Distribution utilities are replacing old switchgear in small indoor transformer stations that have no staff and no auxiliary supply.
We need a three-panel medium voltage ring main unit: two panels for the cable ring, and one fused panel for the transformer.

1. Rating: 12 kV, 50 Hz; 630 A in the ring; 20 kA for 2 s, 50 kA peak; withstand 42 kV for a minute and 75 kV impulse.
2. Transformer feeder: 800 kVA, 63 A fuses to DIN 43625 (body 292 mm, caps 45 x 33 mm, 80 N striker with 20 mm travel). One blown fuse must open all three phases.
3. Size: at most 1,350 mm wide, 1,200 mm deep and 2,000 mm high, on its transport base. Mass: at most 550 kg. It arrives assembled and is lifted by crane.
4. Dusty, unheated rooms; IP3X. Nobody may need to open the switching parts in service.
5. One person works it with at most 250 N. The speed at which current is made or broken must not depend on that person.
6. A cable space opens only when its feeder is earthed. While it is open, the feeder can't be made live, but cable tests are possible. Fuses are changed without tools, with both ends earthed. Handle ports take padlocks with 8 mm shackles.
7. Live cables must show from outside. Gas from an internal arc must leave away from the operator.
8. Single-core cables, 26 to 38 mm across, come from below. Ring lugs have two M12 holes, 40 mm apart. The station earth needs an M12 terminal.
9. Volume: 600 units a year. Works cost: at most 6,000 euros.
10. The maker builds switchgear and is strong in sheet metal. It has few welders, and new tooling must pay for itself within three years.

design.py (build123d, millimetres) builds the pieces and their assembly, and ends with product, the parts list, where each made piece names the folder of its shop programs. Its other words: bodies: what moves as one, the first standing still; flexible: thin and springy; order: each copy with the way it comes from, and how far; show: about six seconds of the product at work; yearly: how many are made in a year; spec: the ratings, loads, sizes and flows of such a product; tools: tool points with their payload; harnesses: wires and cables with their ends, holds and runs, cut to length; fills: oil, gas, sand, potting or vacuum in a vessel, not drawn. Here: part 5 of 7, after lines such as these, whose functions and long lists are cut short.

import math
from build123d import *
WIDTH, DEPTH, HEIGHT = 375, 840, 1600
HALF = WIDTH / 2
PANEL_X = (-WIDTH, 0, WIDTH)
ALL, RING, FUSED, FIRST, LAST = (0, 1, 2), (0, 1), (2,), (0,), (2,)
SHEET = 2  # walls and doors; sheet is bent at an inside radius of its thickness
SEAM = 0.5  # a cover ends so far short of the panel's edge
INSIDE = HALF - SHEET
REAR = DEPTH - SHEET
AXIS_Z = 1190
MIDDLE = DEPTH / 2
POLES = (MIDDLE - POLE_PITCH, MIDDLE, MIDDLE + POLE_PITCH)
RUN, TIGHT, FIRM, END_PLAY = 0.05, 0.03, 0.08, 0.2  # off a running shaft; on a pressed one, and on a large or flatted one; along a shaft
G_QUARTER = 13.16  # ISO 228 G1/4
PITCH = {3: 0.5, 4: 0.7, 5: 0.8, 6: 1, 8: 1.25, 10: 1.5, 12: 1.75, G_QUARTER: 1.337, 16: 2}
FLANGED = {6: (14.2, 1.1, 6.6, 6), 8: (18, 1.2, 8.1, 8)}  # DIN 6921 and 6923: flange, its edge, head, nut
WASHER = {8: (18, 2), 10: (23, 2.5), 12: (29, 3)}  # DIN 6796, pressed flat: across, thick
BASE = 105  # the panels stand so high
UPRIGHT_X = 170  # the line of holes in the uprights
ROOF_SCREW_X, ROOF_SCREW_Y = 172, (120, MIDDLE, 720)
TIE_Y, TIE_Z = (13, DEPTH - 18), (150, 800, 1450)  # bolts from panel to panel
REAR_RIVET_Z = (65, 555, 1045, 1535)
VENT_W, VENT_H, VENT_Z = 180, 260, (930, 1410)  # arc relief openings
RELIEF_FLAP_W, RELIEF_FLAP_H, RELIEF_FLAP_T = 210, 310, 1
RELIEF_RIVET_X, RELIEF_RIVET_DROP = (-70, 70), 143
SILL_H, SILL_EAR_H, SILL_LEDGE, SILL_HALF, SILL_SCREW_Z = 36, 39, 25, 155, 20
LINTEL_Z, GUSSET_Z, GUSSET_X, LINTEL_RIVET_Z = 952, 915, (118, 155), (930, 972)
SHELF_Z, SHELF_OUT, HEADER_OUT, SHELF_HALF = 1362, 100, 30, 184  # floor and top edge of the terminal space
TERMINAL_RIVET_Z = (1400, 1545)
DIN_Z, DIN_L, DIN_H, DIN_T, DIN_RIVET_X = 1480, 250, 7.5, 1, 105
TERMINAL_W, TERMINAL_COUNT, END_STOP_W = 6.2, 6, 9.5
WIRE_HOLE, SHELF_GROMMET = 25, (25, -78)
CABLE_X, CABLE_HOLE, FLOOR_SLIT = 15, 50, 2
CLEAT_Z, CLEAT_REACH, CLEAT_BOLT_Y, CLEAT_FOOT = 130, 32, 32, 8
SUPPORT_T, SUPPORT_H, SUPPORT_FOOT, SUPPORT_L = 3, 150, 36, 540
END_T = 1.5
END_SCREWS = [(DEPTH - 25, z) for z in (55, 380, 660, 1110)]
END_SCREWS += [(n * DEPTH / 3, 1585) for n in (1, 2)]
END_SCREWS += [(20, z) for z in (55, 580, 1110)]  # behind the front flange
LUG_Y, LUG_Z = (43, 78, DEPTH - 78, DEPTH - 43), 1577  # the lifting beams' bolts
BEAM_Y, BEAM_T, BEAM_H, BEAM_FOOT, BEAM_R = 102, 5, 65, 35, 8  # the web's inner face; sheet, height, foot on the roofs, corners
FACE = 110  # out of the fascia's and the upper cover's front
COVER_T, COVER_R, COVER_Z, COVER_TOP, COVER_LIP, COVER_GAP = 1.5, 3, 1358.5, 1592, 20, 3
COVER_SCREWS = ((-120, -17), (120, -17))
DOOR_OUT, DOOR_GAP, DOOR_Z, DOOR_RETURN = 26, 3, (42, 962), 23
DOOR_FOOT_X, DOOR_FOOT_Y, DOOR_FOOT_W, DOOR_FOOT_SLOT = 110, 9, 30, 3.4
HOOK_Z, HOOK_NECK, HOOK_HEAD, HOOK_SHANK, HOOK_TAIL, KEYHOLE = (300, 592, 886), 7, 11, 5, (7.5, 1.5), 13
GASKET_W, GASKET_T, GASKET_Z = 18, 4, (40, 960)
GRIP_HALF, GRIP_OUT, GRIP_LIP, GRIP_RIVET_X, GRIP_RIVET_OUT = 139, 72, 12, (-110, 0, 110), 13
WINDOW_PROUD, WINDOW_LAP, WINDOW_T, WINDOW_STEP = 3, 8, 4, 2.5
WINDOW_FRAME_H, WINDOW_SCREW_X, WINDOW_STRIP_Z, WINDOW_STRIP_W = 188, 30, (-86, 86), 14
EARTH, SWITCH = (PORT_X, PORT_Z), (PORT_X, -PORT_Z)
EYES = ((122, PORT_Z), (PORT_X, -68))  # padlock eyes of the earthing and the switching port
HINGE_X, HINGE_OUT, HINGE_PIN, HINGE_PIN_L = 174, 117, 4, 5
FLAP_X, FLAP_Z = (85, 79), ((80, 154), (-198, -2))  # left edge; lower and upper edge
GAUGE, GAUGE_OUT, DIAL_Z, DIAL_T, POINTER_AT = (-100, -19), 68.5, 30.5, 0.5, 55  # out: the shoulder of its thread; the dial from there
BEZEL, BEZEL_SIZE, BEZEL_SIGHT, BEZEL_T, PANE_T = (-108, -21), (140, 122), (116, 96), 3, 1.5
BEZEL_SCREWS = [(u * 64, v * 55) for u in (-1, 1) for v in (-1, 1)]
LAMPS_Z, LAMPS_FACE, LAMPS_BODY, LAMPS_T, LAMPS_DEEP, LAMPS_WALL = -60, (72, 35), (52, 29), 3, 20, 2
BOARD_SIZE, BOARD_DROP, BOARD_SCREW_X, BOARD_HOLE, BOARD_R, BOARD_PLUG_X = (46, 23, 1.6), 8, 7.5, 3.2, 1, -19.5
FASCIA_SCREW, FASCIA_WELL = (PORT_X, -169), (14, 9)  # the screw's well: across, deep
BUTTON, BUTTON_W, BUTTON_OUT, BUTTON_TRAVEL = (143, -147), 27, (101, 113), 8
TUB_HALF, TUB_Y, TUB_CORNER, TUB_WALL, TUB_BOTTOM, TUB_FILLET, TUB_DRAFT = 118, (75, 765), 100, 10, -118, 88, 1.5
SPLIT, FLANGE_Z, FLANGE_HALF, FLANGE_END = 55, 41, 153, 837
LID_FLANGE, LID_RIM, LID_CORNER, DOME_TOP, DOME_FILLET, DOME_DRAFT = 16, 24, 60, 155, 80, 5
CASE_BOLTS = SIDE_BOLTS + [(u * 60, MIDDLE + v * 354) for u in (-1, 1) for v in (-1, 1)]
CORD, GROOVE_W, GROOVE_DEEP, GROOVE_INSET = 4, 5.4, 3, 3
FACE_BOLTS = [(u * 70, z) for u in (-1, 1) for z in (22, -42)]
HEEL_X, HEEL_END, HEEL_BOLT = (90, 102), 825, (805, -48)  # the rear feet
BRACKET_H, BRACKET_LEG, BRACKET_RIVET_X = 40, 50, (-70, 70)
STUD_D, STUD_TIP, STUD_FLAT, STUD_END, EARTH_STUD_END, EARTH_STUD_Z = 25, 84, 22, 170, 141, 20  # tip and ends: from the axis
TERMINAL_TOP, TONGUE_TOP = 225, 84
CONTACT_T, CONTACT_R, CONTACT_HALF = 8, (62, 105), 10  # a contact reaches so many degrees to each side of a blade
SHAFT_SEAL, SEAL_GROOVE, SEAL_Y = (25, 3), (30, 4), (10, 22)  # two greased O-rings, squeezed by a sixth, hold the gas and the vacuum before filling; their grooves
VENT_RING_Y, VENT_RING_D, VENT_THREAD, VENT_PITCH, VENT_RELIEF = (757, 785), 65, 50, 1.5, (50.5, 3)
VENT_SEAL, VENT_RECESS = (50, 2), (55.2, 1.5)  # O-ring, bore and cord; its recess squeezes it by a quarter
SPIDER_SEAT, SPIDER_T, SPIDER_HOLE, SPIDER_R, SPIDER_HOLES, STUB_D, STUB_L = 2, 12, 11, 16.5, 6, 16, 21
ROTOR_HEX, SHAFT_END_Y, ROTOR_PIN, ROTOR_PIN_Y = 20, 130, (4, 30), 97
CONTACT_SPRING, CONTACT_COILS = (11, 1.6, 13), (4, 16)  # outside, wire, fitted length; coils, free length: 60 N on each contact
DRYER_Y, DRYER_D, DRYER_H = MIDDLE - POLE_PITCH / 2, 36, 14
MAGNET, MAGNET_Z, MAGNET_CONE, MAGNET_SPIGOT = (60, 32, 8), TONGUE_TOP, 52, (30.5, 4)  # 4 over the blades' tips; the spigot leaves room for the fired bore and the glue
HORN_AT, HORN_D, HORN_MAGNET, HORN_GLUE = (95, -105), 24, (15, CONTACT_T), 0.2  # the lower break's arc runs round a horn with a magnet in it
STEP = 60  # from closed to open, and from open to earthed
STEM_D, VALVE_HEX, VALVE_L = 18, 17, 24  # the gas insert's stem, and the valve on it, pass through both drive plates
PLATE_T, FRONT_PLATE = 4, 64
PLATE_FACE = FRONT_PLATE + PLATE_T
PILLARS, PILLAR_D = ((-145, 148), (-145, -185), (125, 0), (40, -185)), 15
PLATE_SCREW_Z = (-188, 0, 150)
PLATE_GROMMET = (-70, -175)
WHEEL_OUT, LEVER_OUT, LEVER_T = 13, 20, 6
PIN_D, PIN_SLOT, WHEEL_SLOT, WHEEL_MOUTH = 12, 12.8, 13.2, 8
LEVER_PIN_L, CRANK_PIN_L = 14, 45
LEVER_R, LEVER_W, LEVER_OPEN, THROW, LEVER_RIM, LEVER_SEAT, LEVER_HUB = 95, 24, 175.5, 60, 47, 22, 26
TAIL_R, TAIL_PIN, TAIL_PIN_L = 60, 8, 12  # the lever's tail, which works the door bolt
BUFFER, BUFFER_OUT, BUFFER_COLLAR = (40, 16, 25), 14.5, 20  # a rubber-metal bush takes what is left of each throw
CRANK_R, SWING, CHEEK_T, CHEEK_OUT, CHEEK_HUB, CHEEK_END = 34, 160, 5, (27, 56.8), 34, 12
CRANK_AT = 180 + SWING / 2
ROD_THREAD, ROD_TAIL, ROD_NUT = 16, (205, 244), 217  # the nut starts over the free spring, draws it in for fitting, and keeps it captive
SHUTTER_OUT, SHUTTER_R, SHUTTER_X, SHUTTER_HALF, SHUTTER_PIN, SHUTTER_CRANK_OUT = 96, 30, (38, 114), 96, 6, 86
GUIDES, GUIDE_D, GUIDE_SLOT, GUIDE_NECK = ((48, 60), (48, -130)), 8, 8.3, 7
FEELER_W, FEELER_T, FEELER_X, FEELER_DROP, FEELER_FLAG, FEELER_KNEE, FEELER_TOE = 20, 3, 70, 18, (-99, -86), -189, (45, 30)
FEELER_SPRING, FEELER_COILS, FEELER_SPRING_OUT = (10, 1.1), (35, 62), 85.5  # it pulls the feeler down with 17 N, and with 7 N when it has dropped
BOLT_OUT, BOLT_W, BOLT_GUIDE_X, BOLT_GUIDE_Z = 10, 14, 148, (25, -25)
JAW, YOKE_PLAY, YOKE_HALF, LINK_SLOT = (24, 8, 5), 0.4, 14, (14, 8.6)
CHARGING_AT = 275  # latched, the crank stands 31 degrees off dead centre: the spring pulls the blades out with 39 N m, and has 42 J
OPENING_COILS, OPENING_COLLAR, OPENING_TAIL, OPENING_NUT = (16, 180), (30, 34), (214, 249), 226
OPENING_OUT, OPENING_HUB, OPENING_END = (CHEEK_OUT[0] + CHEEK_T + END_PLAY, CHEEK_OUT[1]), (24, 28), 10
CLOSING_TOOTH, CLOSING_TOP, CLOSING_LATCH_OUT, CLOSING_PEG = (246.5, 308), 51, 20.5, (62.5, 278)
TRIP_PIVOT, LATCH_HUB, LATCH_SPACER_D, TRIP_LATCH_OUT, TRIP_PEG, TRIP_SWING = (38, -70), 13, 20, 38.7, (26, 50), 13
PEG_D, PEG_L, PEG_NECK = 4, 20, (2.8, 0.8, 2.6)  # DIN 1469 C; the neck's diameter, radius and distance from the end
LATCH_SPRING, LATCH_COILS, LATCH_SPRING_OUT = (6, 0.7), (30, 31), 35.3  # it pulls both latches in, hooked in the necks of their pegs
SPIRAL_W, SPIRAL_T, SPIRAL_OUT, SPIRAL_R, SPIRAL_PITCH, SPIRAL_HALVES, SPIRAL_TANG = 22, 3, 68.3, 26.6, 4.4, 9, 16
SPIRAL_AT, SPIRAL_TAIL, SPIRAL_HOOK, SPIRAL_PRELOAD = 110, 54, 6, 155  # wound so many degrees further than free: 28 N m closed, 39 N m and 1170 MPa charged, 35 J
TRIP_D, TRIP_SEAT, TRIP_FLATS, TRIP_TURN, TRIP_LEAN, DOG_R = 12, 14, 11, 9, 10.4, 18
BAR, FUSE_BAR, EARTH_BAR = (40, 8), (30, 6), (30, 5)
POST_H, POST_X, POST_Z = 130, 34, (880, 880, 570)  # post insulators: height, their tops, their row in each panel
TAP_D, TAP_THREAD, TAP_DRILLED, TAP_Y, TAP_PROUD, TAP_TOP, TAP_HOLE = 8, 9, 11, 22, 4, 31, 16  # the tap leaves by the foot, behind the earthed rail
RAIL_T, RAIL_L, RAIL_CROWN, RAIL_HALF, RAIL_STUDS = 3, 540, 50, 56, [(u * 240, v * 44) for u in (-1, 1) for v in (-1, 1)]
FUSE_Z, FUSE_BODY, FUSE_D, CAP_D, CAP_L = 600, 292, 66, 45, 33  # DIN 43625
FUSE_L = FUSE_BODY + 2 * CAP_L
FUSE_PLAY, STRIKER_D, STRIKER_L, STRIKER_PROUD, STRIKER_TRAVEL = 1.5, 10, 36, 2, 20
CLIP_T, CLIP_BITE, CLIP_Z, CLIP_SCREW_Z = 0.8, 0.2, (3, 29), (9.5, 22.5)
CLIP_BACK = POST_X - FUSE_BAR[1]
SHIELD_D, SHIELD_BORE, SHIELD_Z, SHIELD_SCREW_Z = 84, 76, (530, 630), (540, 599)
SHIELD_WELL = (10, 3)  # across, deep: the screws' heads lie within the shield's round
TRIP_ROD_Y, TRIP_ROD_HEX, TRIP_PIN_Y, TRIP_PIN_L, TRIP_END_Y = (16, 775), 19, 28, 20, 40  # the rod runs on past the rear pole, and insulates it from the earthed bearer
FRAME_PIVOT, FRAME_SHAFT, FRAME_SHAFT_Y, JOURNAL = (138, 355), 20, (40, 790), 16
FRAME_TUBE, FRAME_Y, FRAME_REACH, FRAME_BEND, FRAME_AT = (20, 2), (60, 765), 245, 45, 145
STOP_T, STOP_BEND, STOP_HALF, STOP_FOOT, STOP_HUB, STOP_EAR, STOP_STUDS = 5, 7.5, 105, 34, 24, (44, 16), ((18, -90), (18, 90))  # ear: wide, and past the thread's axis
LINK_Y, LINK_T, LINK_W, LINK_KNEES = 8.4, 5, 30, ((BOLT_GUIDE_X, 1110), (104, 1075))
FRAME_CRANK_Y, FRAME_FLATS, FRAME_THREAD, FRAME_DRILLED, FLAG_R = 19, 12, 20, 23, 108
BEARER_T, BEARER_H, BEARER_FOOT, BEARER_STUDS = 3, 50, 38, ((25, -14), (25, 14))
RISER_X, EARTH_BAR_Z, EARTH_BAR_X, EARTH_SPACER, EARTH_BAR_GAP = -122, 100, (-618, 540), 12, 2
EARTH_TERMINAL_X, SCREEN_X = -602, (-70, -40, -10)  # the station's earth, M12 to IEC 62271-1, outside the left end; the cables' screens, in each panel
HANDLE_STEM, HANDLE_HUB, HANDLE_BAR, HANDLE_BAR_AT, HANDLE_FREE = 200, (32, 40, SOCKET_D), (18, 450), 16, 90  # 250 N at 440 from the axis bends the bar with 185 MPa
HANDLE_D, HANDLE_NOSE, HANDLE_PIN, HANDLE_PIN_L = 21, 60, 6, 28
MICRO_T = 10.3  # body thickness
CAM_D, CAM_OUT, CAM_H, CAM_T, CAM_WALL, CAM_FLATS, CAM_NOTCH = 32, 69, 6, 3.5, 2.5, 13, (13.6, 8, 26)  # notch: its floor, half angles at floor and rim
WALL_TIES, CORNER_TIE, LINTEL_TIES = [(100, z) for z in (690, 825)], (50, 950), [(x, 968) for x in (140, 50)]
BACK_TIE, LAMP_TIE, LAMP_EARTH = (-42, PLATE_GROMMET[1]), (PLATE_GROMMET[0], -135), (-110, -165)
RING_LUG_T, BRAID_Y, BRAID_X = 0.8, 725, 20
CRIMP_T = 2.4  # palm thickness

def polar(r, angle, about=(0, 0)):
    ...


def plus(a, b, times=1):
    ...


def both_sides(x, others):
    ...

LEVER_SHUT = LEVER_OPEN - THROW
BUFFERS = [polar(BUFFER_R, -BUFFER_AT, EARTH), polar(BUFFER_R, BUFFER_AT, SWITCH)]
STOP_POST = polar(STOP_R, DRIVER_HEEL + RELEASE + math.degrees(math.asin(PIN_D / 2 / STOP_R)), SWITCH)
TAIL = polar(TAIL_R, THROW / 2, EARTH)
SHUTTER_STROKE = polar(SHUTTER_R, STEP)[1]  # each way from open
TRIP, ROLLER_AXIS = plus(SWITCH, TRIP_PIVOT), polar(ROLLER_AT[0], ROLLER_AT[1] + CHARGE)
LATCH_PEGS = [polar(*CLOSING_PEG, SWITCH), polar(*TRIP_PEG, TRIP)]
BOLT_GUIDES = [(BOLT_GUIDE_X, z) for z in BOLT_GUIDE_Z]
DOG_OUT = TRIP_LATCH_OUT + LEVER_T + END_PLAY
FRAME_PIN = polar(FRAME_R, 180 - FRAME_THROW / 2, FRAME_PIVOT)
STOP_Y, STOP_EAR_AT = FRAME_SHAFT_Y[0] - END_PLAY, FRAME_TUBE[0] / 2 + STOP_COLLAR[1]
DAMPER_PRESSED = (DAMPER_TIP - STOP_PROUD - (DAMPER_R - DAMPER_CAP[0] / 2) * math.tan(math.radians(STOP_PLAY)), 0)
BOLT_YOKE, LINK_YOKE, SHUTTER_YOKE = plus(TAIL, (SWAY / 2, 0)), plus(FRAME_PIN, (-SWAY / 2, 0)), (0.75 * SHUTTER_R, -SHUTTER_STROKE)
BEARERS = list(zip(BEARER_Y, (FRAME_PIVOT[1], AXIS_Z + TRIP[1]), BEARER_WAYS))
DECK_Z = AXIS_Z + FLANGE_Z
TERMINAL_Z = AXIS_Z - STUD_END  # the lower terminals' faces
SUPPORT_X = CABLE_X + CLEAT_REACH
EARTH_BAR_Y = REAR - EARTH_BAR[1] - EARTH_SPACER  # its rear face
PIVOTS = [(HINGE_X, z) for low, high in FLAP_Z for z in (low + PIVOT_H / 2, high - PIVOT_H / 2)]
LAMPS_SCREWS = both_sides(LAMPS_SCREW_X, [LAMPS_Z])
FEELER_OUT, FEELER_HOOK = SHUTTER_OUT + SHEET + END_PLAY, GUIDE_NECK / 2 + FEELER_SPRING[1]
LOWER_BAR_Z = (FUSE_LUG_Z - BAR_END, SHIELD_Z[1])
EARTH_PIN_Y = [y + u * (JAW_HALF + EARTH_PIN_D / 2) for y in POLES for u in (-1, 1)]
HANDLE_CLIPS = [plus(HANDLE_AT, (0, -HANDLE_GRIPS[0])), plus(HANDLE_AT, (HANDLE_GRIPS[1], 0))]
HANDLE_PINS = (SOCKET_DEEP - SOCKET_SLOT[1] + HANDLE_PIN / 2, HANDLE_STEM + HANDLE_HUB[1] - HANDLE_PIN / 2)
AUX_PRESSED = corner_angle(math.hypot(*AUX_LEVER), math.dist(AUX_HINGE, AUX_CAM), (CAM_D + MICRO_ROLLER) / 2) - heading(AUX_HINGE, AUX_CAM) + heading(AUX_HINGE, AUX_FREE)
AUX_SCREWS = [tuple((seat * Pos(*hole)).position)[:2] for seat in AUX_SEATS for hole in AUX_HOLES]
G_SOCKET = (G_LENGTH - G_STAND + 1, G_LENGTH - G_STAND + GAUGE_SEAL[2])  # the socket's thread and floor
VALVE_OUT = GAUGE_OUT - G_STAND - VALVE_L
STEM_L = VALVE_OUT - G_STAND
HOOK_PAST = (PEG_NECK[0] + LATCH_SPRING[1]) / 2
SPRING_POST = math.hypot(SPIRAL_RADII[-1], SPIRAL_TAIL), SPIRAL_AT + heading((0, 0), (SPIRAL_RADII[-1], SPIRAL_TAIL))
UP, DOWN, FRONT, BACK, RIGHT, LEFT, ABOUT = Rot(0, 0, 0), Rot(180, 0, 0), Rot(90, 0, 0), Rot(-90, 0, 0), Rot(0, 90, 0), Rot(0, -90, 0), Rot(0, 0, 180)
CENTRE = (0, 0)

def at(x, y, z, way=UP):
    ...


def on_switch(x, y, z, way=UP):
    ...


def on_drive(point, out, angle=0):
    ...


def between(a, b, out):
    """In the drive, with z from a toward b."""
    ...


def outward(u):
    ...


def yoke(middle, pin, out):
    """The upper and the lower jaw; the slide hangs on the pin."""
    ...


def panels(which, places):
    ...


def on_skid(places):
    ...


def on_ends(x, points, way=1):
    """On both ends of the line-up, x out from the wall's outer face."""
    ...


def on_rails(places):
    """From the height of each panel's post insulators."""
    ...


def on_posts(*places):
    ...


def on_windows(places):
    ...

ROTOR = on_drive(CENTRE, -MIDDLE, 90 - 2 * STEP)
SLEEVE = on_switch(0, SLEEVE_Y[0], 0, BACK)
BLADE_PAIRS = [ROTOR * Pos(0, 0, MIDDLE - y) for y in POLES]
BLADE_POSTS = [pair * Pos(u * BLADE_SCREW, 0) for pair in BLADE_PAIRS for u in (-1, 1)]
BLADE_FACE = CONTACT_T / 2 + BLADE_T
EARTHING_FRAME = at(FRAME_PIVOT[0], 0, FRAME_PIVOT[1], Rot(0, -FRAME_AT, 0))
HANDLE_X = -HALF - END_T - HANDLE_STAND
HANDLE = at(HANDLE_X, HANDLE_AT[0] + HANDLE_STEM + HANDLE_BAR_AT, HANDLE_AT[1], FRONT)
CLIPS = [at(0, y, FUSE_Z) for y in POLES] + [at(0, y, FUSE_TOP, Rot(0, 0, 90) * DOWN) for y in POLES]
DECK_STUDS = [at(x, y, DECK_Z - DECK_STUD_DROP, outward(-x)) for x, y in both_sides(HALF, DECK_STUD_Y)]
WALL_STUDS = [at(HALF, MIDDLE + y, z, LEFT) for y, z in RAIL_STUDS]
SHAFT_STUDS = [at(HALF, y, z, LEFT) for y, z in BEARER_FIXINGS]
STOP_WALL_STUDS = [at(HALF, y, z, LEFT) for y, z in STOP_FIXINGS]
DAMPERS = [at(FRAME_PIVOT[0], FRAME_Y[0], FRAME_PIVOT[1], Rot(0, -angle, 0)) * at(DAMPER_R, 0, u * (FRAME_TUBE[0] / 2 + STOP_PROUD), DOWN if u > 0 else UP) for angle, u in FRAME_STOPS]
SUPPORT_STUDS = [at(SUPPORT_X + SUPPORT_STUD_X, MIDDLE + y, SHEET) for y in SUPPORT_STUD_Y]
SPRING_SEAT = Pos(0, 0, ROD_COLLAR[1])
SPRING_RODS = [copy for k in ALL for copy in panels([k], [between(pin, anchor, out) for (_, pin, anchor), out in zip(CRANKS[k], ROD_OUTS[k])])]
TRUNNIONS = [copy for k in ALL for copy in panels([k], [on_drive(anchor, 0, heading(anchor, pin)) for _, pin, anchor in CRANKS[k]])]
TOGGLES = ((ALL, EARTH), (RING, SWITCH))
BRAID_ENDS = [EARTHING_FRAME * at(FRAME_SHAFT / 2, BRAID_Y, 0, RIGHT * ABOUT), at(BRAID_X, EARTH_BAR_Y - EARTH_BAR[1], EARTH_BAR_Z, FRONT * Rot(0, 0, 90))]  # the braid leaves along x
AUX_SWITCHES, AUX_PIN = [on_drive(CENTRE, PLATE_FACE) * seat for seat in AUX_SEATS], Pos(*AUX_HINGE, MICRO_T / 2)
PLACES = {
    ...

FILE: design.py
    "Rear rivet": panels(ALL, [at(x, DEPTH, z, BACK) for x, z in both_sides(UPRIGHT_X, REAR_RIVET_Z)]),
    "Relief flap": panels(ALL, [at(0, DEPTH + RELIEF_FLAP_T, z, FRONT) for z in VENT_Z]),
    "Relief rivet": panels(ALL, [at(x, DEPTH + RELIEF_FLAP_T, z - RELIEF_RIVET_DROP, BACK) for z in VENT_Z for x in RELIEF_RIVET_X]),
    "Shear rivet": panels(ALL, [at(x, DEPTH + RELIEF_FLAP_T, z + RELIEF_RIVET_DROP, BACK) for z in VENT_Z for x in RELIEF_RIVET_X]),
    "Switch bracket": panels(ALL, [on_switch(0, REAR, HEEL_BOLT[1])]),
    "Bracket rivet": panels(ALL, [on_switch(x, DEPTH, HEEL_BOLT[1], BACK) for x in BRACKET_RIVET_X]),
    "Lintel": panels(ALL, [at(0, 2 * SHEET, LINTEL_Z, FRONT)]),
    "Lintel rivet": panels(ALL, [at(x, 0, z, FRONT) for x, z in both_sides(UPRIGHT_X, LINTEL_RIVET_Z)]),
    "Sill": panels(ALL, [UP]),
    "Sill screw": panels(ALL, [at(u * UPRIGHT_X, -SHEET, SILL_SCREW_Z, FRONT) for u in (-1, 1)]),
    "Deck rail": panels(ALL, [at(-INSIDE, MIDDLE, DECK_Z, ABOUT), at(INSIDE, MIDDLE, DECK_Z)]),
    "Deck stud": panels(ALL, DECK_STUDS),
    "Deck nut": panels(ALL, [stud * Pos(0, 0, 2 * SHEET) for stud in DECK_STUDS]),
    "Roof": panels(ALL, [at(0, 0, HEIGHT)]),
    "Roof screw": panels(ALL, [at(x, y, HEIGHT) for x, y in both_sides(ROOF_SCREW_X, ROOF_SCREW_Y)]),
    "Tie bolt": panels(ALL[1:], [at(-HALF - SHEET, y, z, LEFT) for y in TIE_Y for z in TIE_Z]),
    "Tie nut": panels(ALL[1:], [at(-INSIDE, y, z, RIGHT) for y in TIE_Y for z in TIE_Z]),
    "Cable support": panels(ALL, [at(SUPPORT_X, MIDDLE, 2 * SHEET)]),
    "Support stud": panels(ALL, SUPPORT_STUDS),
    "Support nut": panels(ALL, [stud * Pos(0, 0, SHEET + SUPPORT_T) for stud in SUPPORT_STUDS]),
    "Cable cleat": panels(ALL, [at(CABLE_X, y, CLEAT_Z) for y in POLES]),

    "Cleat bolt": panels(ALL, [at(SUPPORT_X - CLEAT_FOOT, y + u * CLEAT_BOLT_Y, CLEAT_Z, LEFT) for y in POLES for u in (-1, 1)]),
    "Cable grommet": panels(ALL, [at(CABLE_X, y, 2 * SHEET) for y in POLES]),
    # Terminal space
    "Terminal wall": panels(ALL, [at(0, 0, SHELF_Z)]),
    "Terminal wall rivet": panels(ALL, [at(x, -SHEET, z, FRONT) for x, z in both_sides(UPRIGHT_X, TERMINAL_RIVET_Z)]),
    "Shelf grommet": panels(ALL, [at(*SHELF_GROMMET, SHELF_Z + SHEET)]),
    "DIN rail": panels(ALL, [at(0, -SHEET, DIN_Z, FRONT)]),
    "DIN rail rivet": panels(ALL, [at(u * DIN_RIVET_X, -SHEET - DIN_T, DIN_Z, FRONT) for u in (-1, 1)]),
    "Rail terminal": panels(ALL, [at((n - (TERMINAL_COUNT - 1) / 2) * TERMINAL_W, -SHEET - DIN_H, DIN_Z, FRONT) for n in range(TERMINAL_COUNT)]),
    "End stop": panels(ALL, [at(u * (TERMINAL_COUNT * TERMINAL_W + END_STOP_W) / 2, -SHEET - DIN_H, DIN_Z, FRONT) for u in (-1, 1)]),
    "Upper cover": panels(ALL, [at(0, -FACE, COVER_Z)]),
    "Cover nut": panels(ALL, [at(x, y, COVER_TOP - COVER_T - SHEET, DOWN) for x, y in COVER_SCREWS]),
    "Cover screw": panels(ALL, [at(x, y, COVER_TOP) for x, y in COVER_SCREWS]),
    # Ends
    "Left end sheet": panels(FIRST, [at(-HALF, 0, 0)]),
    "Right end sheet": panels(LAST, [at(HALF, 0, 0)]),
    "End sheet nut": on_ends(-SHEET, END_SCREWS, -1),
    "End screw": on_ends(END_T, END_SCREWS),
    "Lifting beam": on_skid([at(0, BEAM_Y, BASE + HEIGHT), at(0, DEPTH - BEAM_Y, BASE + HEIGHT, ABOUT)]),
    "Lug bolt": on_ends(END_T + BEAM_T, [(y, LUG_Z) for y in LUG_Y]),
    "Lug nut": on_ends(-SHEET, [(y, LUG_Z) for y in LUG_Y], -1),
    "Handle stem": panels(FIRST, [HANDLE]),
    "Handle hub": panels(FIRST, [HANDLE * Pos(0, 0, HANDLE_STEM)]),
    "Handle bar": panels(FIRST, [HANDLE * at(0, -HANDLE_HUB[2] / 2 - 2, HANDLE_STEM + HANDLE_BAR_AT, FRONT)]),
    "Handle pin": panels(FIRST, [HANDLE * at(-HANDLE_PIN_L / 2, 0, z, RIGHT) for z in HANDLE_PINS]),
    "Handle clip": panels(FIRST, [at(HANDLE_X, y, z, way) for (y, z), way in zip(HANDLE_CLIPS, (UP, FRONT))]),
    "Handle clip rivet": panels(FIRST, [at(-HALF - END_T - CLIP_T, y, z, LEFT) for y, z in HANDLE_CLIPS]),
    # Doors
    "Ring door": panels(RING, [at(0, -DOOR_OUT, 0)]),
    "Fuse door": panels(FUSED, [at(0, -DOOR_OUT, 0)]),
    "Door pin": panels(ALL, [at(x, -DOOR_GAP, z, BACK) for x, z in both_sides(UPRIGHT_X, HOOK_Z)]),
    "Door foot": panels(ALL, [at(u * DOOR_FOOT_X, 0, 0) for u in (-1, 1)]),
    "Door gasket": panels(ALL, [at(u * UPRIGHT_X, GASKET_T - DOOR_GAP, 0, FRONT) for u in (-1, 1)]),
    "Door grip": panels(ALL, [at(0, 0, DOOR_Z[1])]),
    "Grip rivet": panels(ALL, [at(x, -GRIP_RIVET_OUT, DOOR_Z[1] + SHEET) for x in GRIP_RIVET_X]),
    "Window": on_windows([UP]),
    "Window frame": on_windows([at(0, 0, -WINDOW_T - SHEET)]),
    "Window strip": on_windows([at(0, y, -WINDOW_T) for y in WINDOW_STRIP_Z]),
    "Window screw": on_windows([at(x, y, -WINDOW_T - SHEET, DOWN) for x, y in both_sides(WINDOW_SCREW_X, WINDOW_STRIP_Z)]),
    # Fascia
    "Ring fascia": panels(RING, [on_drive(CENTRE, FACE)]),
    "Fuse fascia": panels(FUSED, [on_drive(CENTRE, FACE)]),
    "Fascia standoff": panels(ALL, [on_drive(FASCIA_SCREW, PLATE_FACE)]),
    "Fascia screw": panels(ALL, [on_drive(FASCIA_SCREW, FACE - FASCIA_WELL[1])]),
    "Earth port plate": panels(ALL, [on_drive(EARTH, FACE)]),
    "Switch port plate": panels(ALL, [on_drive(SWITCH, FACE)]),
    "Padlock eye": panels(ALL, [on_drive(eye, FACE) for eye in EYES]),
    "Earth flap": panels(ALL, [on_drive((HINGE_X, sum(FLAP_Z[0]) / 2), HINGE_OUT)]),
    "Switch flap": panels(ALL, [on_drive((HINGE_X, sum(FLAP_Z[1]) / 2), HINGE_OUT)]),
    "Flap pivot": panels(ALL, [on_drive(pivot, FACE) for pivot in PIVOTS]),
    "Gauge pane": panels(ALL, [on_drive(BEZEL, FACE)]),
    "Gauge bezel": panels(ALL, [on_drive(BEZEL, FACE + PANE_T)]),
    "Bezel screw": panels(ALL, [on_drive(plus(BEZEL, screw), FACE + PANE_T + BEZEL_T) for screw in BEZEL_SCREWS]),
    "Position indicator": panels(ALL, [on_drive(CENTRE, FACE, -2 * STEP)]),
    "Lamp case": panels(ALL, [on_drive((0, LAMPS_Z), FACE)]),
    "Lamp board": panels(ALL, [on_drive((0, LAMPS_Z), FACE - BOARD_DROP - BOARD_SIZE[2])]),
    "Board screw": panels(ALL, [on_drive(screw, FACE - BOARD_DROP - BOARD_SIZE[2]) * DOWN for screw in both_sides(BOARD_SCREW_X, [LAMPS_Z])]),
    "Lamp standoff": panels(ALL, [on_drive(screw, PLATE_FACE) for screw in LAMPS_SCREWS]),
    "Lamp case screw": panels(ALL, [on_drive(screw, FACE + LAMPS_T) for screw in LAMPS_SCREWS]),
    # Sealed switch
    "Lower housing": panels(ALL, [on_switch(0, 0, 0)]),
    "Upper housing": panels(ALL, [on_switch(0, 0, 0)]),
    "Housing seal": panels(ALL, [on_switch(0, 0, SPLIT - GROOVE_DEEP / 2)]),
    "Housing bolt": panels(ALL, [on_switch(x, y, SPLIT + LID_FLANGE) for x, y in CASE_BOLTS]),
    "Housing nut": panels(ALL, [on_switch(x, y, FLANGE_Z, DOWN) for x, y in CASE_BOLTS]),
    "Heel bolt": panels(ALL, [on_switch(u * (HEEL_X[1] + SHEET), *HEEL_BOLT, outward(u)) for u in (-1, 1)]),
    "Heel nut": panels(ALL, [on_switch(u * HEEL_X[0], *HEEL_BOLT, outward(-u)) for u in (-1, 1)]),
    "Upper terminal": panels(ALL, [on_switch(0, y, 0) for y in POLES]),
    "Arc magnet": panels(ALL, [on_switch(0, y, MAGNET_Z) for y in POLES]),
    "Terminal stud": panels(ALL, [on_switch(0, y, -STUD_END) for y in POLES]),
    "Earth stud": panels(ALL, [on_switch(-EARTH_STUD_END, y, EARTH_STUD_Z, RIGHT) for y in POLES]),
    "Cable contact": panels(ALL, [on_drive(CENTRE, -y) for y in POLES]),
    "Horn magnet": panels(ALL, [on_drive(polar(*HORN_AT), -y - CONTACT_T / 2) for y in POLES]),
    "Earth contact": panels(ALL, [on_drive(CENTRE, -y) for y in POLES]),
    "Contact screw": panels(ALL, [on_drive(point, CONTACT_T / 2 - y) for point in ((0, -STUD_TIP - STUD_FLAT / 2), (-STUD_TIP - STUD_FLAT / 2, EARTH_STUD_Z)) for y in POLES]),
    "Face insert": panels(ALL, [on_drive(bolt, 0) * DOWN for bolt in FACE_BOLTS]),
    "Gas insert": panels(ALL, [on_drive(GAUGE, 0) * DOWN]),
    "Shaft gland": panels(ALL, [on_switch(0, 0, 0, BACK)]),
    "Shaft seal": panels(ALL, [on_switch(0, y, 0, BACK) for y in SEAL_Y[::-1]]),
    "Vent ring": panels(ALL, [on_switch(0, VENT_RING_Y[0], 0, BACK)]),
    "Rear bearing": panels(ALL, [on_switch(0, VENT_RING_Y[0], 0, BACK)]),
    "Vent seal": panels(ALL, [on_switch(0, VENT_RING_Y[1] - VENT_RECESS[1] / 2, 0, BACK)]),
    "Bursting disc": panels(ALL, [on_switch(0, VENT_RING_Y[1], 0, BACK)]),
    "Desiccant": panels(ALL, [on_switch(0, DRYER_Y, TUB_BOTTOM + TUB_WALL)]),
    "Rotor": panels(ALL, [ROTOR]),
    "Rotor sleeve": panels(ALL, [SLEEVE]),
    "Rotor pin": panels(ALL, [on_switch(0, ROTOR_PIN_Y, ROTOR_PIN[1] / 2)]),
    "Blade": panels(ALL, [pair * Pos(0, 0, z) for pair in BLADE_PAIRS for z in (-BLADE_FACE, CONTACT_T / 2)]),
    "Contact spring": panels(ALL, [post * Pos(0, 0, BLADE_FACE) for post in BLADE_POSTS]),
    "Blade screw": panels(ALL, [post * Pos(0, 0, BLADE_FACE + CONTACT_SPRING[2]) for post in BLADE_POSTS]),
    "Blade nut": panels(ALL, [post * at(0, 0, -BLADE_FACE, DOWN) for post in BLADE_POSTS]),
    "Main shaft": panels(ALL, [on_drive(CENTRE, 0, -STEP)]),
    "Gauge seal": panels(ALL, [on_drive(GAUGE, out - G_SOCKET[1]) for out in (STEM_L, VALVE_OUT + VALVE_L)]),
    "Fill valve": panels(ALL, [on_drive(GAUGE, VALVE_OUT)]),
    "Gauge case": panels(ALL, [on_drive(GAUGE, GAUGE_OUT)]),
    "Gauge dial": panels(ALL, [on_drive(GAUGE, GAUGE_OUT + DIAL_Z)]),
    "Gauge pointer": panels(ALL, [on_drive(GAUGE, GAUGE_OUT + DIAL_Z + DIAL_T, POINTER_AT)]),
    # Drive
    "Back plate": panels(ALL, [on_drive(CENTRE, 0)]),
    "Face bolt": panels(ALL, [on_drive(bolt, PLATE_T) for bolt in FACE_BOLTS]),
    "Plate screw": panels(ALL, [on_drive(screw, PLATE_T) for screw in both_sides(UPRIGHT_X, PLATE_SCREW_Z)]),
    "Plate grommet": panels(ALL, [on_drive(PLATE_GROMMET, out) for out in (PLATE_T, PLATE_FACE)]),
    "Ring front plate": panels(RING, [on_drive(CENTRE, FRONT_PLATE)]),
    "Fuse front plate": panels(FUSED, [on_drive(CENTRE, FRONT_PLATE)]),
    "Pillar": panels(ALL, [on_drive(pillar, PLATE_T) for pillar in PILLARS]),
    "Pillar bolt": panels(ALL, [on_drive(pillar, PLATE_FACE) for pillar in PILLARS]),
    "Buffer post": panels(ALL, [on_drive(post, 0) for post in BUFFERS]),
    "Buffer": panels(ALL, [on_drive(post, BUFFER_OUT) for post in BUFFERS]),
    "Rear bush": panels(ALL, [on_drive(shaft, PLATE_T) for shaft in (EARTH, SWITCH)]),
    "Main bush": panels(ALL, [on_drive(CENTRE, FRONT_PLATE) * DOWN]),
    "Front bush": [copy for which, shaft in TOGGLES for copy in panels(which, [on_drive(shaft, FRONT_PLATE) * DOWN])],
    "Index wheel": panels(ALL, [on_drive(CENTRE, WHEEL_OUT, -STEP)]),
    "Wheel spacer": panels(ALL, [on_drive(CENTRE, WHEEL_OUT + LEVER_T)]),
    "Throw lever": panels(ALL, [on_drive(EARTH, LEVER_OUT + LEVER_T / 2, -LEVER_SHUT) * DOWN]) + panels(RING, [on_drive(SWITCH, LEVER_OUT + LEVER_T / 2, LEVER_OPEN)]),
    "Lever hub": panels(ALL, [on_drive(shaft, LEVER_OUT) for shaft in (EARTH, SWITCH)]),
    "Lever pin": panels(ALL, [on_drive(polar(LEVER_R, angle, shaft), WHEEL_OUT - 1) for shaft, angle in ((EARTH, -LEVER_SHUT), (SWITCH, LEVER_OPEN))]),
    "Operating shaft": panels(ALL, [on_drive(shaft, 0) for shaft in (EARTH, SWITCH)]),
    "Crank cheek": [copy for which, shaft in TOGGLES for copy in panels(which, [on_drive(shaft, out, CRANK_AT) for out in CHEEK_OUT])],
    "Crank pin": [copy for which, shaft in TOGGLES for copy in panels(which, [on_drive(polar(CRANK_R, CRANK_AT, shaft), FRONT_PLATE - END_PLAY - CRANK_PIN_L)])],
    "Spring rod": SPRING_RODS[:-1],
    "Opening rod": SPRING_RODS[-1:],
    "Rod nut": [(k, rod * Pos(0, 0, z)) for rods, z in ((SPRING_RODS[:-1], ROD_NUT), (SPRING_RODS[-1:], OPENING_NUT)) for k, rod in rods],
    "Toggle spring": [(k, rod * SPRING_SEAT) for k, rod in SPRING_RODS[:-2]],
    "Earthing spring": [(k, rod * SPRING_SEAT) for k, rod in SPRING_RODS[-2:-1]],
    "Opening spring": [(k, rod * Pos(0, 0, OPENING_COLLAR[1])) for k, rod in SPRING_RODS[-1:]],
    "Trunnion": TRUNNIONS[:-1],
    "Opening trunnion": TRUNNIONS[-1:],
    # Interlocks
    "Shutter crank": panels(ALL, [on_drive(CENTRE, SHUTTER_CRANK_OUT, -STEP)]),
    "Shutter pin": panels(ALL, [on_drive(polar(SHUTTER_R, -STEP), SHUTTER_CRANK_OUT - SEAM)]),
    "Shutter": panels(ALL, [on_drive((0, -SHUTTER_STROKE), SHUTTER_OUT)]),
    "Guide post": panels(ALL, [on_drive(guide, PLATE_FACE) for guide in GUIDES]),
    "Guide clip": panels(ALL, [on_drive(guide, FEELER_OUT + FEELER_T + END_PLAY) for guide in GUIDES]),
    "Door feeler": panels(ALL, [on_switch(0, 0, 0)]),
    "Feeler spring": panels(ALL, [on_switch(GUIDES[0][0], -FEELER_SPRING_OUT, GUIDES[0][1] - FEELER_HOOK)]),
    "Door bolt": panels(ALL, [on_drive(BOLT_YOKE, BOLT_OUT)]),
    "Link pin": panels(ALL, [on_drive(TAIL, BOLT_OUT + PLATE_T + SEAM)]),
    "Yoke jaw": panels(ALL, yoke(SHUTTER_YOKE, SHUTTER_PIN, SHUTTER_OUT - JAW[2]) + yoke(BOLT_YOKE, TAIL_PIN, BOLT_OUT + PLATE_T))
    + panels(FUSED, [at(LINK_YOKE[0], LINK_Y + LINK_T + JAW[2], LINK_YOKE[1] - (TAIL_PIN + JAW[1]) / 2, FRONT)]),  # under the link's slot, it lifts the earthing frame
    "Bolt guide pin": panels(ALL, [on_drive(guide, 0) for guide in BOLT_GUIDES]),
    # Stored-energy drive
    "Charging driver": panels(FUSED, [on_drive(SWITCH, CHEEK_OUT[0])]),
    "Stop post": panels(FUSED, [on_drive(STOP_POST, PLATE_T)]),
    "Opening plate": panels(FUSED, [on_drive(SWITCH, OPENING_OUT[0])]),
    "Front opening plate": panels(FUSED, [on_drive(SWITCH, OPENING_OUT[1])]),
    "Crank hub": panels(FUSED, [on_drive(SWITCH, 0, SPIRAL_AT)]),
    "Charging pin": panels(FUSED, [on_drive(polar(CRANK_R, CHARGING_AT, SWITCH), FRONT_PLATE - END_PLAY - CRANK_PIN_L)]),
    "Closing plate": panels(FUSED, [on_drive(SWITCH, LEVER_OUT, LEVER_OPEN)]),
    "Spring post": panels(FUSED, [on_drive(polar(*SPRING_POST, SWITCH), 0, SPIRAL_AT)]),
    "Closing spring": panels(FUSED, [on_drive(SWITCH, SPIRAL_OUT, SPIRAL_AT)]),
    "Spiral circlip": panels(FUSED, [on_drive(SWITCH, SPIRAL_OUT + SPIRAL_W + END_PLAY, SPIRAL_AT + 90)]),
    "Closing latch": panels(FUSED, [on_drive(TRIP, CLOSING_LATCH_OUT)]),
    "Latch spacer": panels(FUSED, [on_drive(TRIP, CLOSING_LATCH_OUT + LEVER_T + END_PLAY / 2)]),
    "Trip latch": panels(FUSED, [on_drive(TRIP, TRIP_LATCH_OUT)]),
    "Roller pin": panels(FUSED, [on_drive(plus(SWITCH, ROLLER_AXIS), OPENING_OUT[0])]),
    "Latch roller": panels(FUSED, [on_drive(plus(SWITCH, ROLLER_AXIS), OPENING_OUT[0] + CHEEK_T)]),
    "Latch peg": panels(FUSED, [on_drive(peg, LATCH_SPRING_OUT) * way * Pos(0, 0, PEG_NECK[2] - PEG_L) for peg, way in zip(LATCH_PEGS, (UP, DOWN))]),
    "Latch spring": panels(FUSED, [between(*LATCH_PEGS, LATCH_SPRING_OUT) * Pos(0, 0, -HOOK_PAST) * Rot(0, 0, 90)]),
    "Trip shaft": panels(FUSED, [on_drive(TRIP, 0, TRIP_LEAN)]),
    "Trip dog": panels(FUSED, [on_drive(TRIP, DOG_OUT, TRIP_LEAN)]),
    "Dog pin": panels(FUSED, [on_drive(polar(DOG_R, TRIP_LEAN, TRIP), DOG_OUT - LEVER_T)]),
    "Button stem": panels(FUSED, [on_drive(BUTTON, 0)]),
    "Button spring": panels(FUSED, [on_drive(BUTTON, PLATE_FACE)]),
    "Trip button": panels(FUSED, [on_drive(BUTTON, BUTTON_OUT[0])]),
    "Trip rod": panels(FUSED, [on_drive(TRIP, -TRIP_ROD_Y[0], TRIP_LEAN) * DOWN]),
    "Trip rod pin": panels(FUSED, [on_drive(TRIP, -TRIP_PIN_Y, TRIP_LEAN) * at(0, TRIP_PIN_L / 2, 0, FRONT)]),
    "Trip comb": panels(FUSED, [on_drive(TRIP, -MIDDLE, TRIP_LEAN) * at(0, -TRIP_ROD_HEX / 2, 0, FRONT)]),
    # Bars, insulators and fuses
    "Busbar": on_skid([on_switch(0, y, BASE + TERMINAL_TOP) for y in POLES]),
    "Busbar bolt": panels(ALL, [on_switch(0, y, TERMINAL_TOP + BAR[1]) for y in POLES]),
    "Earth link": panels(ALL, [on_switch(0, 0, EARTH_STUD_Z)]),
    "Earth link bolt": panels(ALL, [on_switch(-EARTH_STUD_END - EARTH_BAR[1], y, EARTH_STUD_Z, LEFT) for y in POLES]),
    "Earth riser": panels(ALL, [at(RISER_X, REAR, (EARTH_BAR_Z + AXIS_Z + EARTH_STUD_Z) / 2, FRONT * Rot(0, 0, 90))]),
    "Riser bolt": panels(ALL, [on_switch(RISER_X, DEPTH, EARTH_STUD_Z, BACK)]),
    "Riser nut": panels(ALL, [on_switch(RISER_X, REAR - 2 * EARTH_BAR[1], EARTH_STUD_Z, FRONT)]),
    "Earth spacer": panels(ALL, [at(RISER_X, EARTH_BAR_Y, EARTH_BAR_Z, BACK)]),
    "Earth bar": on_skid([at(sum(EARTH_BAR_X) / 2, EARTH_BAR_Y, BASE + EARTH_BAR_Z, FRONT)]),
    "Earth terminal bolt": on_skid([at(EARTH_TERMINAL_X, EARTH_BAR_Y - EARTH_BAR[1], BASE + EARTH_BAR_Z, FRONT)]),
    "Earth terminal nut": on_skid([at(EARTH_TERMINAL_X, EARTH_BAR_Y, BASE + EARTH_BAR_Z, BACK)]),
    "Earth bar bolt": panels(ALL, [at(RISER_X, DEPTH, EARTH_BAR_Z, BACK)]),
    "Earth bar nut": panels(ALL, [at(RISER_X, EARTH_BAR_Y - EARTH_BAR[1], EARTH_BAR_Z, FRONT)]),
    "Ring dropper": panels(RING, [at(0, y, TERMINAL_Z) for y in POLES]),
    "Upper fuse bar": panels(FUSED, [at(0, y, TERMINAL_Z, Rot(0, 0, 90)) for y in POLES]),
    "Dropper bolt": [copy for which, bar in ((RING, BAR), (FUSED, FUSE_BAR)) for copy in panels(which, [at(0, y, TERMINAL_Z - bar[1], DOWN) for y in POLES])],
    "Insulator rail": on_rails([at(INSIDE, MIDDLE, 0)]),
    "Rail stud": on_rails(WALL_STUDS),
    "Rail nut": on_rails([stud * Pos(0, 0, SHEET + RAIL_T) for stud in WALL_STUDS]),
    "Post insulator": on_posts(UP),
    "Foot insert": on_posts(UP),
    "Head insert": on_posts(at(0, 0, POST_H, DOWN)),
    "Coupling capacitor": on_posts(UP),
    "Tap arrester": on_posts(UP),
    "Tap insert": on_posts(at(0, TAP_Y, -TAP_PROUD)),
    "Post foot bolt": on_posts(at(0, 0, -RAIL_T, DOWN)),
    "Post head bolt": [(k, head * Pos(0, 0, FUSE_BAR[1] + CLIP_T if k in FUSED else BAR[1])) for k, head in on_posts(at(0, 0, POST_H))],
    "Lower fuse bar": panels(FUSED, [at(POST_X, y, sum(LOWER_BAR_Z) / 2, LEFT) for y in POLES]),
    "Fuse clip": panels(FUSED, CLIPS),
    "Fuse clip screw": panels(FUSED, [clip * at(CLIP_BACK - CLIP_T, 0, z, LEFT) for clip in CLIPS for z in CLIP_SCREW_Z]),
    "Earthing jaw": panels(FUSED, [at(0, y, POST_Z[2]) for y in POLES]),
    "Fuse shield": panels(FUSED, [at(0, y, SHIELD_Z[0]) for y in POLES]),
    "Shield screw": panels(FUSED, [at(SHIELD_D / 2 - SHIELD_WELL[1], y, z, RIGHT) for y in POLES for z in SHIELD_SCREW_Z]),
    "Fuse": panels(FUSED, [at(0, y, FUSE_Z) for y in POLES]),
    "Fuse striker": panels(FUSED, [at(0, y, FUSE_Z + FUSE_L + STRIKER_PROUD - STRIKER_L) for y in POLES]),
    # Lower earthing switch
    "Bearer": panels(FUSED, [at(INSIDE, y, z, UP if way > 0 else DOWN) for y, z, way in BEARERS]),
    "Bearer stud": panels(FUSED, SHAFT_STUDS),
    "Bearer nut": panels(FUSED, [stud * Pos(0, 0, SHEET + BEARER_T) for stud in SHAFT_STUDS]),
    "Stop bearer": panels(FUSED, [at(FRAME_PIVOT[0], STOP_Y, FRAME_PIVOT[1])]),
    "Stop stud": panels(FUSED, STOP_WALL_STUDS),
    "Stop nut": panels(FUSED, [stud * Pos(0, 0, SHEET + STOP_T) for stud in STOP_WALL_STUDS]),
    "Shock absorber": panels(FUSED, DAMPERS),
    "Absorber rod": panels(FUSED, [damper * Pos(0, 0, -pressed) for damper, pressed in zip(DAMPERS, DAMPER_PRESSED)]),
    "Stop collar": panels(FUSED, DAMPERS),
    "Earthing shaft": panels(FUSED, [EARTHING_FRAME * BACK]),
    "Earthing frame": panels(FUSED, [EARTHING_FRAME]),
    "Earthing pin": panels(FUSED, [EARTHING_FRAME * at(FRAME_REACH, y, 0, DOWN) for y in EARTH_PIN_Y]),
    "Earthing crank": panels(FUSED, [at(FRAME_PIVOT[0], FRAME_CRANK_Y + LINK_T, FRAME_PIVOT[1], FRONT)]),
    "Crank bolt": panels(FUSED, [at(FRAME_PIVOT[0], FRAME_CRANK_Y, FRAME_PIVOT[1], FRONT)]),
    "Earthing link": panels(FUSED, [on_drive(BOLT_GUIDES[0], -LINK_Y - LINK_T)]),
    "Link screw": panels(FUSED, [at(FRAME_PIN[0], FRAME_CRANK_Y, FRAME_PIN[1], FRONT)]),
    "Link nut": panels(FUSED, [at(FRAME_PIN[0], FRAME_CRANK_Y + LINK_T, FRAME_PIN[1], BACK)]),
    "Link spacer": panels(FUSED, [on_drive(CENTRE, END_PLAY - LINK_Y)]),
    "Link clip": panels(FUSED, [on_drive(guide, -LINK_Y - LINK_T - END_PLAY, 180) * DOWN for guide in BOLT_GUIDES]),
    # Auxiliary switches and wiring
    "Signal cam": panels(ALL, [on_drive(CENTRE, CAM_OUT, -STEP)]),
    "Auxiliary switch": panels(ALL, AUX_SWITCHES),
    "Auxiliary lever": panels(ALL, [switch * AUX_PIN * Rot(0, 0, -pressed) * AUX_PIN.inverse() for switch, pressed in zip(AUX_SWITCHES, (0, AUX_PRESSED))]),
    "Auxiliary screw": panels(ALL, [on_drive(screw, PLATE_FACE + MICRO_T) for screw in AUX_SCREWS]),
    "Tap screw": on_posts(at(0, TAP_Y, -TAP_PROUD - RING_LUG_T, DOWN * Rot(0, 0, 50))),
    "Lamp earth screw": panels(ALL, [on_drive(LAMP_EARTH, PLATE_FACE + RING_LUG_T, 30)]),
    "Tie mount": panels(ALL, [at(INSIDE, *CORNER_TIE, LEFT)]) + panels(FUSED, [at(INSIDE, y, z, LEFT * Rot(0, 0, 90)) for y, z in WALL_TIES]),
    "Braid lug": panels(FUSED, BRAID_ENDS),
    "Braid bolt": panels(FUSED, [end * Pos(0, 0, CRIMP_T) for end in BRAID_ENDS]),
    "Braid nut": panels(FUSED, [at(BRAID_X, EARTH_BAR_Y, EARTH_BAR_Z, BACK)]),
}


def placed(name, piece):
    return [place * piece for _, place in PLACES[name]]


def of(k, *names):
    """The copies of these pieces in panel k, or everywhere if k is None."""
    return [f"{name}-{n}" for name in names for n, (panel, _) in enumerate(PLACES[name], 1) if k in (None, panel)]


def place_of(copy):
    name, n = copy.rsplit("-", 1)
    return PLACES[name][int(n) - 1][1]


def spot(k, point, out):
    return [PANEL_X[k] + point[0], -out, BASE + AXIS_Z + point[1]]


# ---- Parts list
GALVANISED, ZINC, WHITE, BLACK, MOULDED, RESIN = "galvanised steel DX51D", "zinc steel", "#e2ddd3 paint", "black paint", "#1b1b1d plastic", "#8a3420 plastic"
PRESSURE_GAUGE = "back-entry pressure gauge 63, 0 to 1 bar, G1/4"
FUSE_LINK = "HV fuse 12 kV 63 A 50 kA, DIN 43625, 292 long, with 80 N striker"
MICROSWITCH = "lever microswitch V3, roller lever 25 mm, 10 A 250 V"
SHOCK_ABSORBER = "industrial shock absorber M20 x 1.5, stroke 12.5, 41 N m"
FOLDERS = {"Face insert": "cast_insert", "Rear bush": "small_bush", "Main bush": "small_bush", "Front bush": "large_bush"}
TRAITS = {**dict.fromkeys(("Fuse clip", "Earthing jaw"), {"flexible": True}), **dict.fromkeys(("Door pin", "Pillar", "Stop post", "Guide post"), {"set": True})}


def male(d, start, end, pitch=None):
    return {"male": True, "d": d, "pitch": pitch or PITCH[d], "from": [0, 0, start], "to": [0, 0, end]}


def female(d, start, end, pitch=None, where=CENTRE):
    return {"male": False, "d": d, "pitch": pitch or PITCH[d], "from": [*where, start], "to": [*where, end]}

THREADS = {
    "Gas insert": [female(G_QUARTER, -STEM_L, G_SOCKET[0] - STEM_L)],
    "Rear bearing": [male(VENT_THREAD, SPIDER_T, SPIDER_SEAT, VENT_PITCH)],
    "Vent ring": [female(VENT_THREAD, VENT_RING_Y[1] - VENT_RING_Y[0] - VENT_RECESS[1], SPIDER_SEAT + VENT_RELIEF[1], VENT_PITCH)],
    **{name: [male(ROD_THREAD, tail[1], tail[0] + 2 * PITCH[ROD_THREAD])] for name, tail in (("Spring rod", ROD_TAIL), ("Opening rod", OPENING_TAIL))},
}


def made(material, finish, *names):
    return {name: {"folder": FOLDERS.get(name, name.lower().replace(" ", "_")), "material": material, "finish": finish,
                   **({"threads": THREADS[name]} if name in THREADS else {}), **TRAITS.get(name, {})} for name in names}


def bought(entry, *names):
    return dict.fromkeys(names, entry)


def standard(size, finish=ZINC):
    return {"bought": size, "finish": finish}


def unit(name, material, finish, grams, *threads):
    return {"bought": name, "material": material, "finish": finish, "grams": grams, **({"threads": list(threads)} if threads else {})}


def flange_bolt(d, length, grams):
    return unit(f"hex flange bolt M{d} x {length}, class 8.8, zinc plated, DIN 6921", "steel, class 8.8", ZINC, grams, male(d, min(0, 2 * d + 6 - length), -length))


def joint_bolt(d, length, grams):
    return unit(f"hexagon bolt M{d} x {length} with captive conical spring washer, class 8.8, zinc plated", "steel, class 8.8", ZINC, grams, male(d, 0, WASHER[d][1] - length))


def blind_rivet(length, grams):
    return {**unit(f"steel blind rivet 4.8 x {length} with its mandrel, dome head, zinc plated", "mild steel", ZINC, grams), "set": True}


def hard_pin(length, grams, d=PIN_D):
    return unit(f"hardened dowel pin {d} m6 x {length}, steel, ISO 8734", "hardened steel, 60 HRC", "ground steel", grams)


def flange_nut(d, grams):
    return unit(f"serrated flange nut M{d}, class 8, zinc plated, DIN 6923", "steel, class 8", ZINC, grams, female(d, 0, FLANGED[d][3]))


def standoff(d, length, grams):
    name = f"brass hexagon spacer M{d} x {length}, male-female, stud 8"
    return unit(name, "brass", "brass", grams, male(d, 0, -8), female(d, length, length - 2.5 * d))


# ---- What moves
LABELS = ("left ring", "middle ring", "fused")
TOWARD, ACROSS, UPWARD = [0, -1, 0], [1, 0, 0], [0, 0, 1]
BEHIND, FROM_LEFT, BELOW = [0, 1, 0], [-1, 0, 0], [0, 0, -1]
DOOR, FASCIA, FRONT_PLATES, WALLS = ("Ring door", "Fuse door"), ("Ring fascia", "Fuse fascia"), ("Ring front plate", "Fuse front plate"), ("Left wall", "Right wall")
SIDES, YOKED, SIGNALS = ("earth", "switch"), ("Shutter", "Door bolt", "Earthing link"), ("earthed signal", "closed signal")
LANDINGS = ("earthed absorber", "open absorber")


def drive_side(k, n):
    """The copies of panel k's earthing (0) or switching (1) drive."""
    kinds = {"shaft": ["Operating shaft"], "pin": ["Crank pin", "Charging pin"], "lever": ["Throw lever", "Closing plate"], "hub": ["Lever hub"],
             "finger": ["Lever pin"], "rod": ["Spring rod", "Opening rod"], "spring": ["Toggle spring", "Earthing spring", "Opening spring"],
             "trunnion": ["Trunnion", "Opening trunnion"], "nut": ["Rod nut"], "buffer": ["Buffer"]}
    return {"cheeks": of(k, "Crank cheek", "Opening plate", "Front opening plate")[2 * n:2 * n + 2], **{kind: of(k, *names)[n] for kind, names in kinds.items()}}


def bodies(k):
    moving = {
        "rotor": of(k, "Rotor", "Rotor sleeve", "Rotor pin", "Blade", "Contact spring", "Blade screw", "Blade nut", "Main shaft", "Index wheel", "Wheel spacer", "Signal cam",
                    "Shutter crank", "Shutter pin", "Position indicator"),
        "shutter": of(k, "Shutter") + of(k, "Yoke jaw")[:2], "feeler": of(k, "Door feeler"),
        "door bolt": of(k, "Door bolt", "Bolt guide pin", "Link spacer", "Earthing link", "Link clip") + of(k, "Yoke jaw")[2:],
        "door": of(k, *DOOR, "Door pin", "Door foot", "Door gasket", "Door grip", "Grip rivet", "Window", "Window frame", "Window strip", "Window screw"),
        "earth flap": of(k, "Earth flap"), "switch flap": of(k, "Switch flap"), **{name: [lever] for name, lever in zip(SIGNALS, of(k, "Auxiliary lever"))}}
    for n, name in enumerate(SIDES):
        part = drive_side(k, n)
        moving |= {name: [part["shaft"], *part["cheeks"], part["pin"]], f"{name} lever": [part["lever"], part["hub"], part["finger"]],
                   f"{name} trunnion": [part["trunnion"]], f"{name} rod": [part["rod"], part["nut"]]}
    moving["earth lever"] += of(k, "Link pin")[:1]
    if k in FUSED:
        moving |= {"switch": [part["shaft"], *of(k, "Charging driver")], "switch lever": moving["switch lever"] + of(k, "Spring post"),
                   "switch crank": of(k, "Opening plate", "Front opening plate", "Crank hub", "Spiral circlip", "Charging pin", "Roller pin", "Latch roller"),
                   **{name: [rod] for name, rod in zip(LANDINGS, of(k, "Absorber rod"))},
                   "closing latch": of(k, "Closing latch") + of(k, "Latch peg")[:1], "button": of(k, "Trip button", "Button stem"),
                   "trip latch": of(k, "Trip latch") + of(k, "Latch peg")[1:],
                   "trip rod": of(k, "Trip shaft", "Latch spacer", "Trip dog", "Dog pin", "Trip rod", "Trip rod pin", "Trip comb"),
                   "cable earth": of(k, "Earthing shaft", "Earthing frame", "Earthing pin", "Earthing crank", "Crank bolt", "Link screw", "Link nut") + of(k, "Braid lug", "Braid bolt")[::2],
                   **{f"striker {n}": [striker] for n, striker in enumerate(of(k, "Fuse striker"), 1)}}
    return {f"{LABELS[k]} {name}": copies for name, copies in moving.items()}


def body(k, name):
    return name if name == "frame" else f"{LABELS[k]} {name}"


def crank(k, name):
    """The body that carries the crank pin of panel k's earthing or switching drive."""
    return body(k, "switch crank" if k in FUSED and name == "switch" else name)
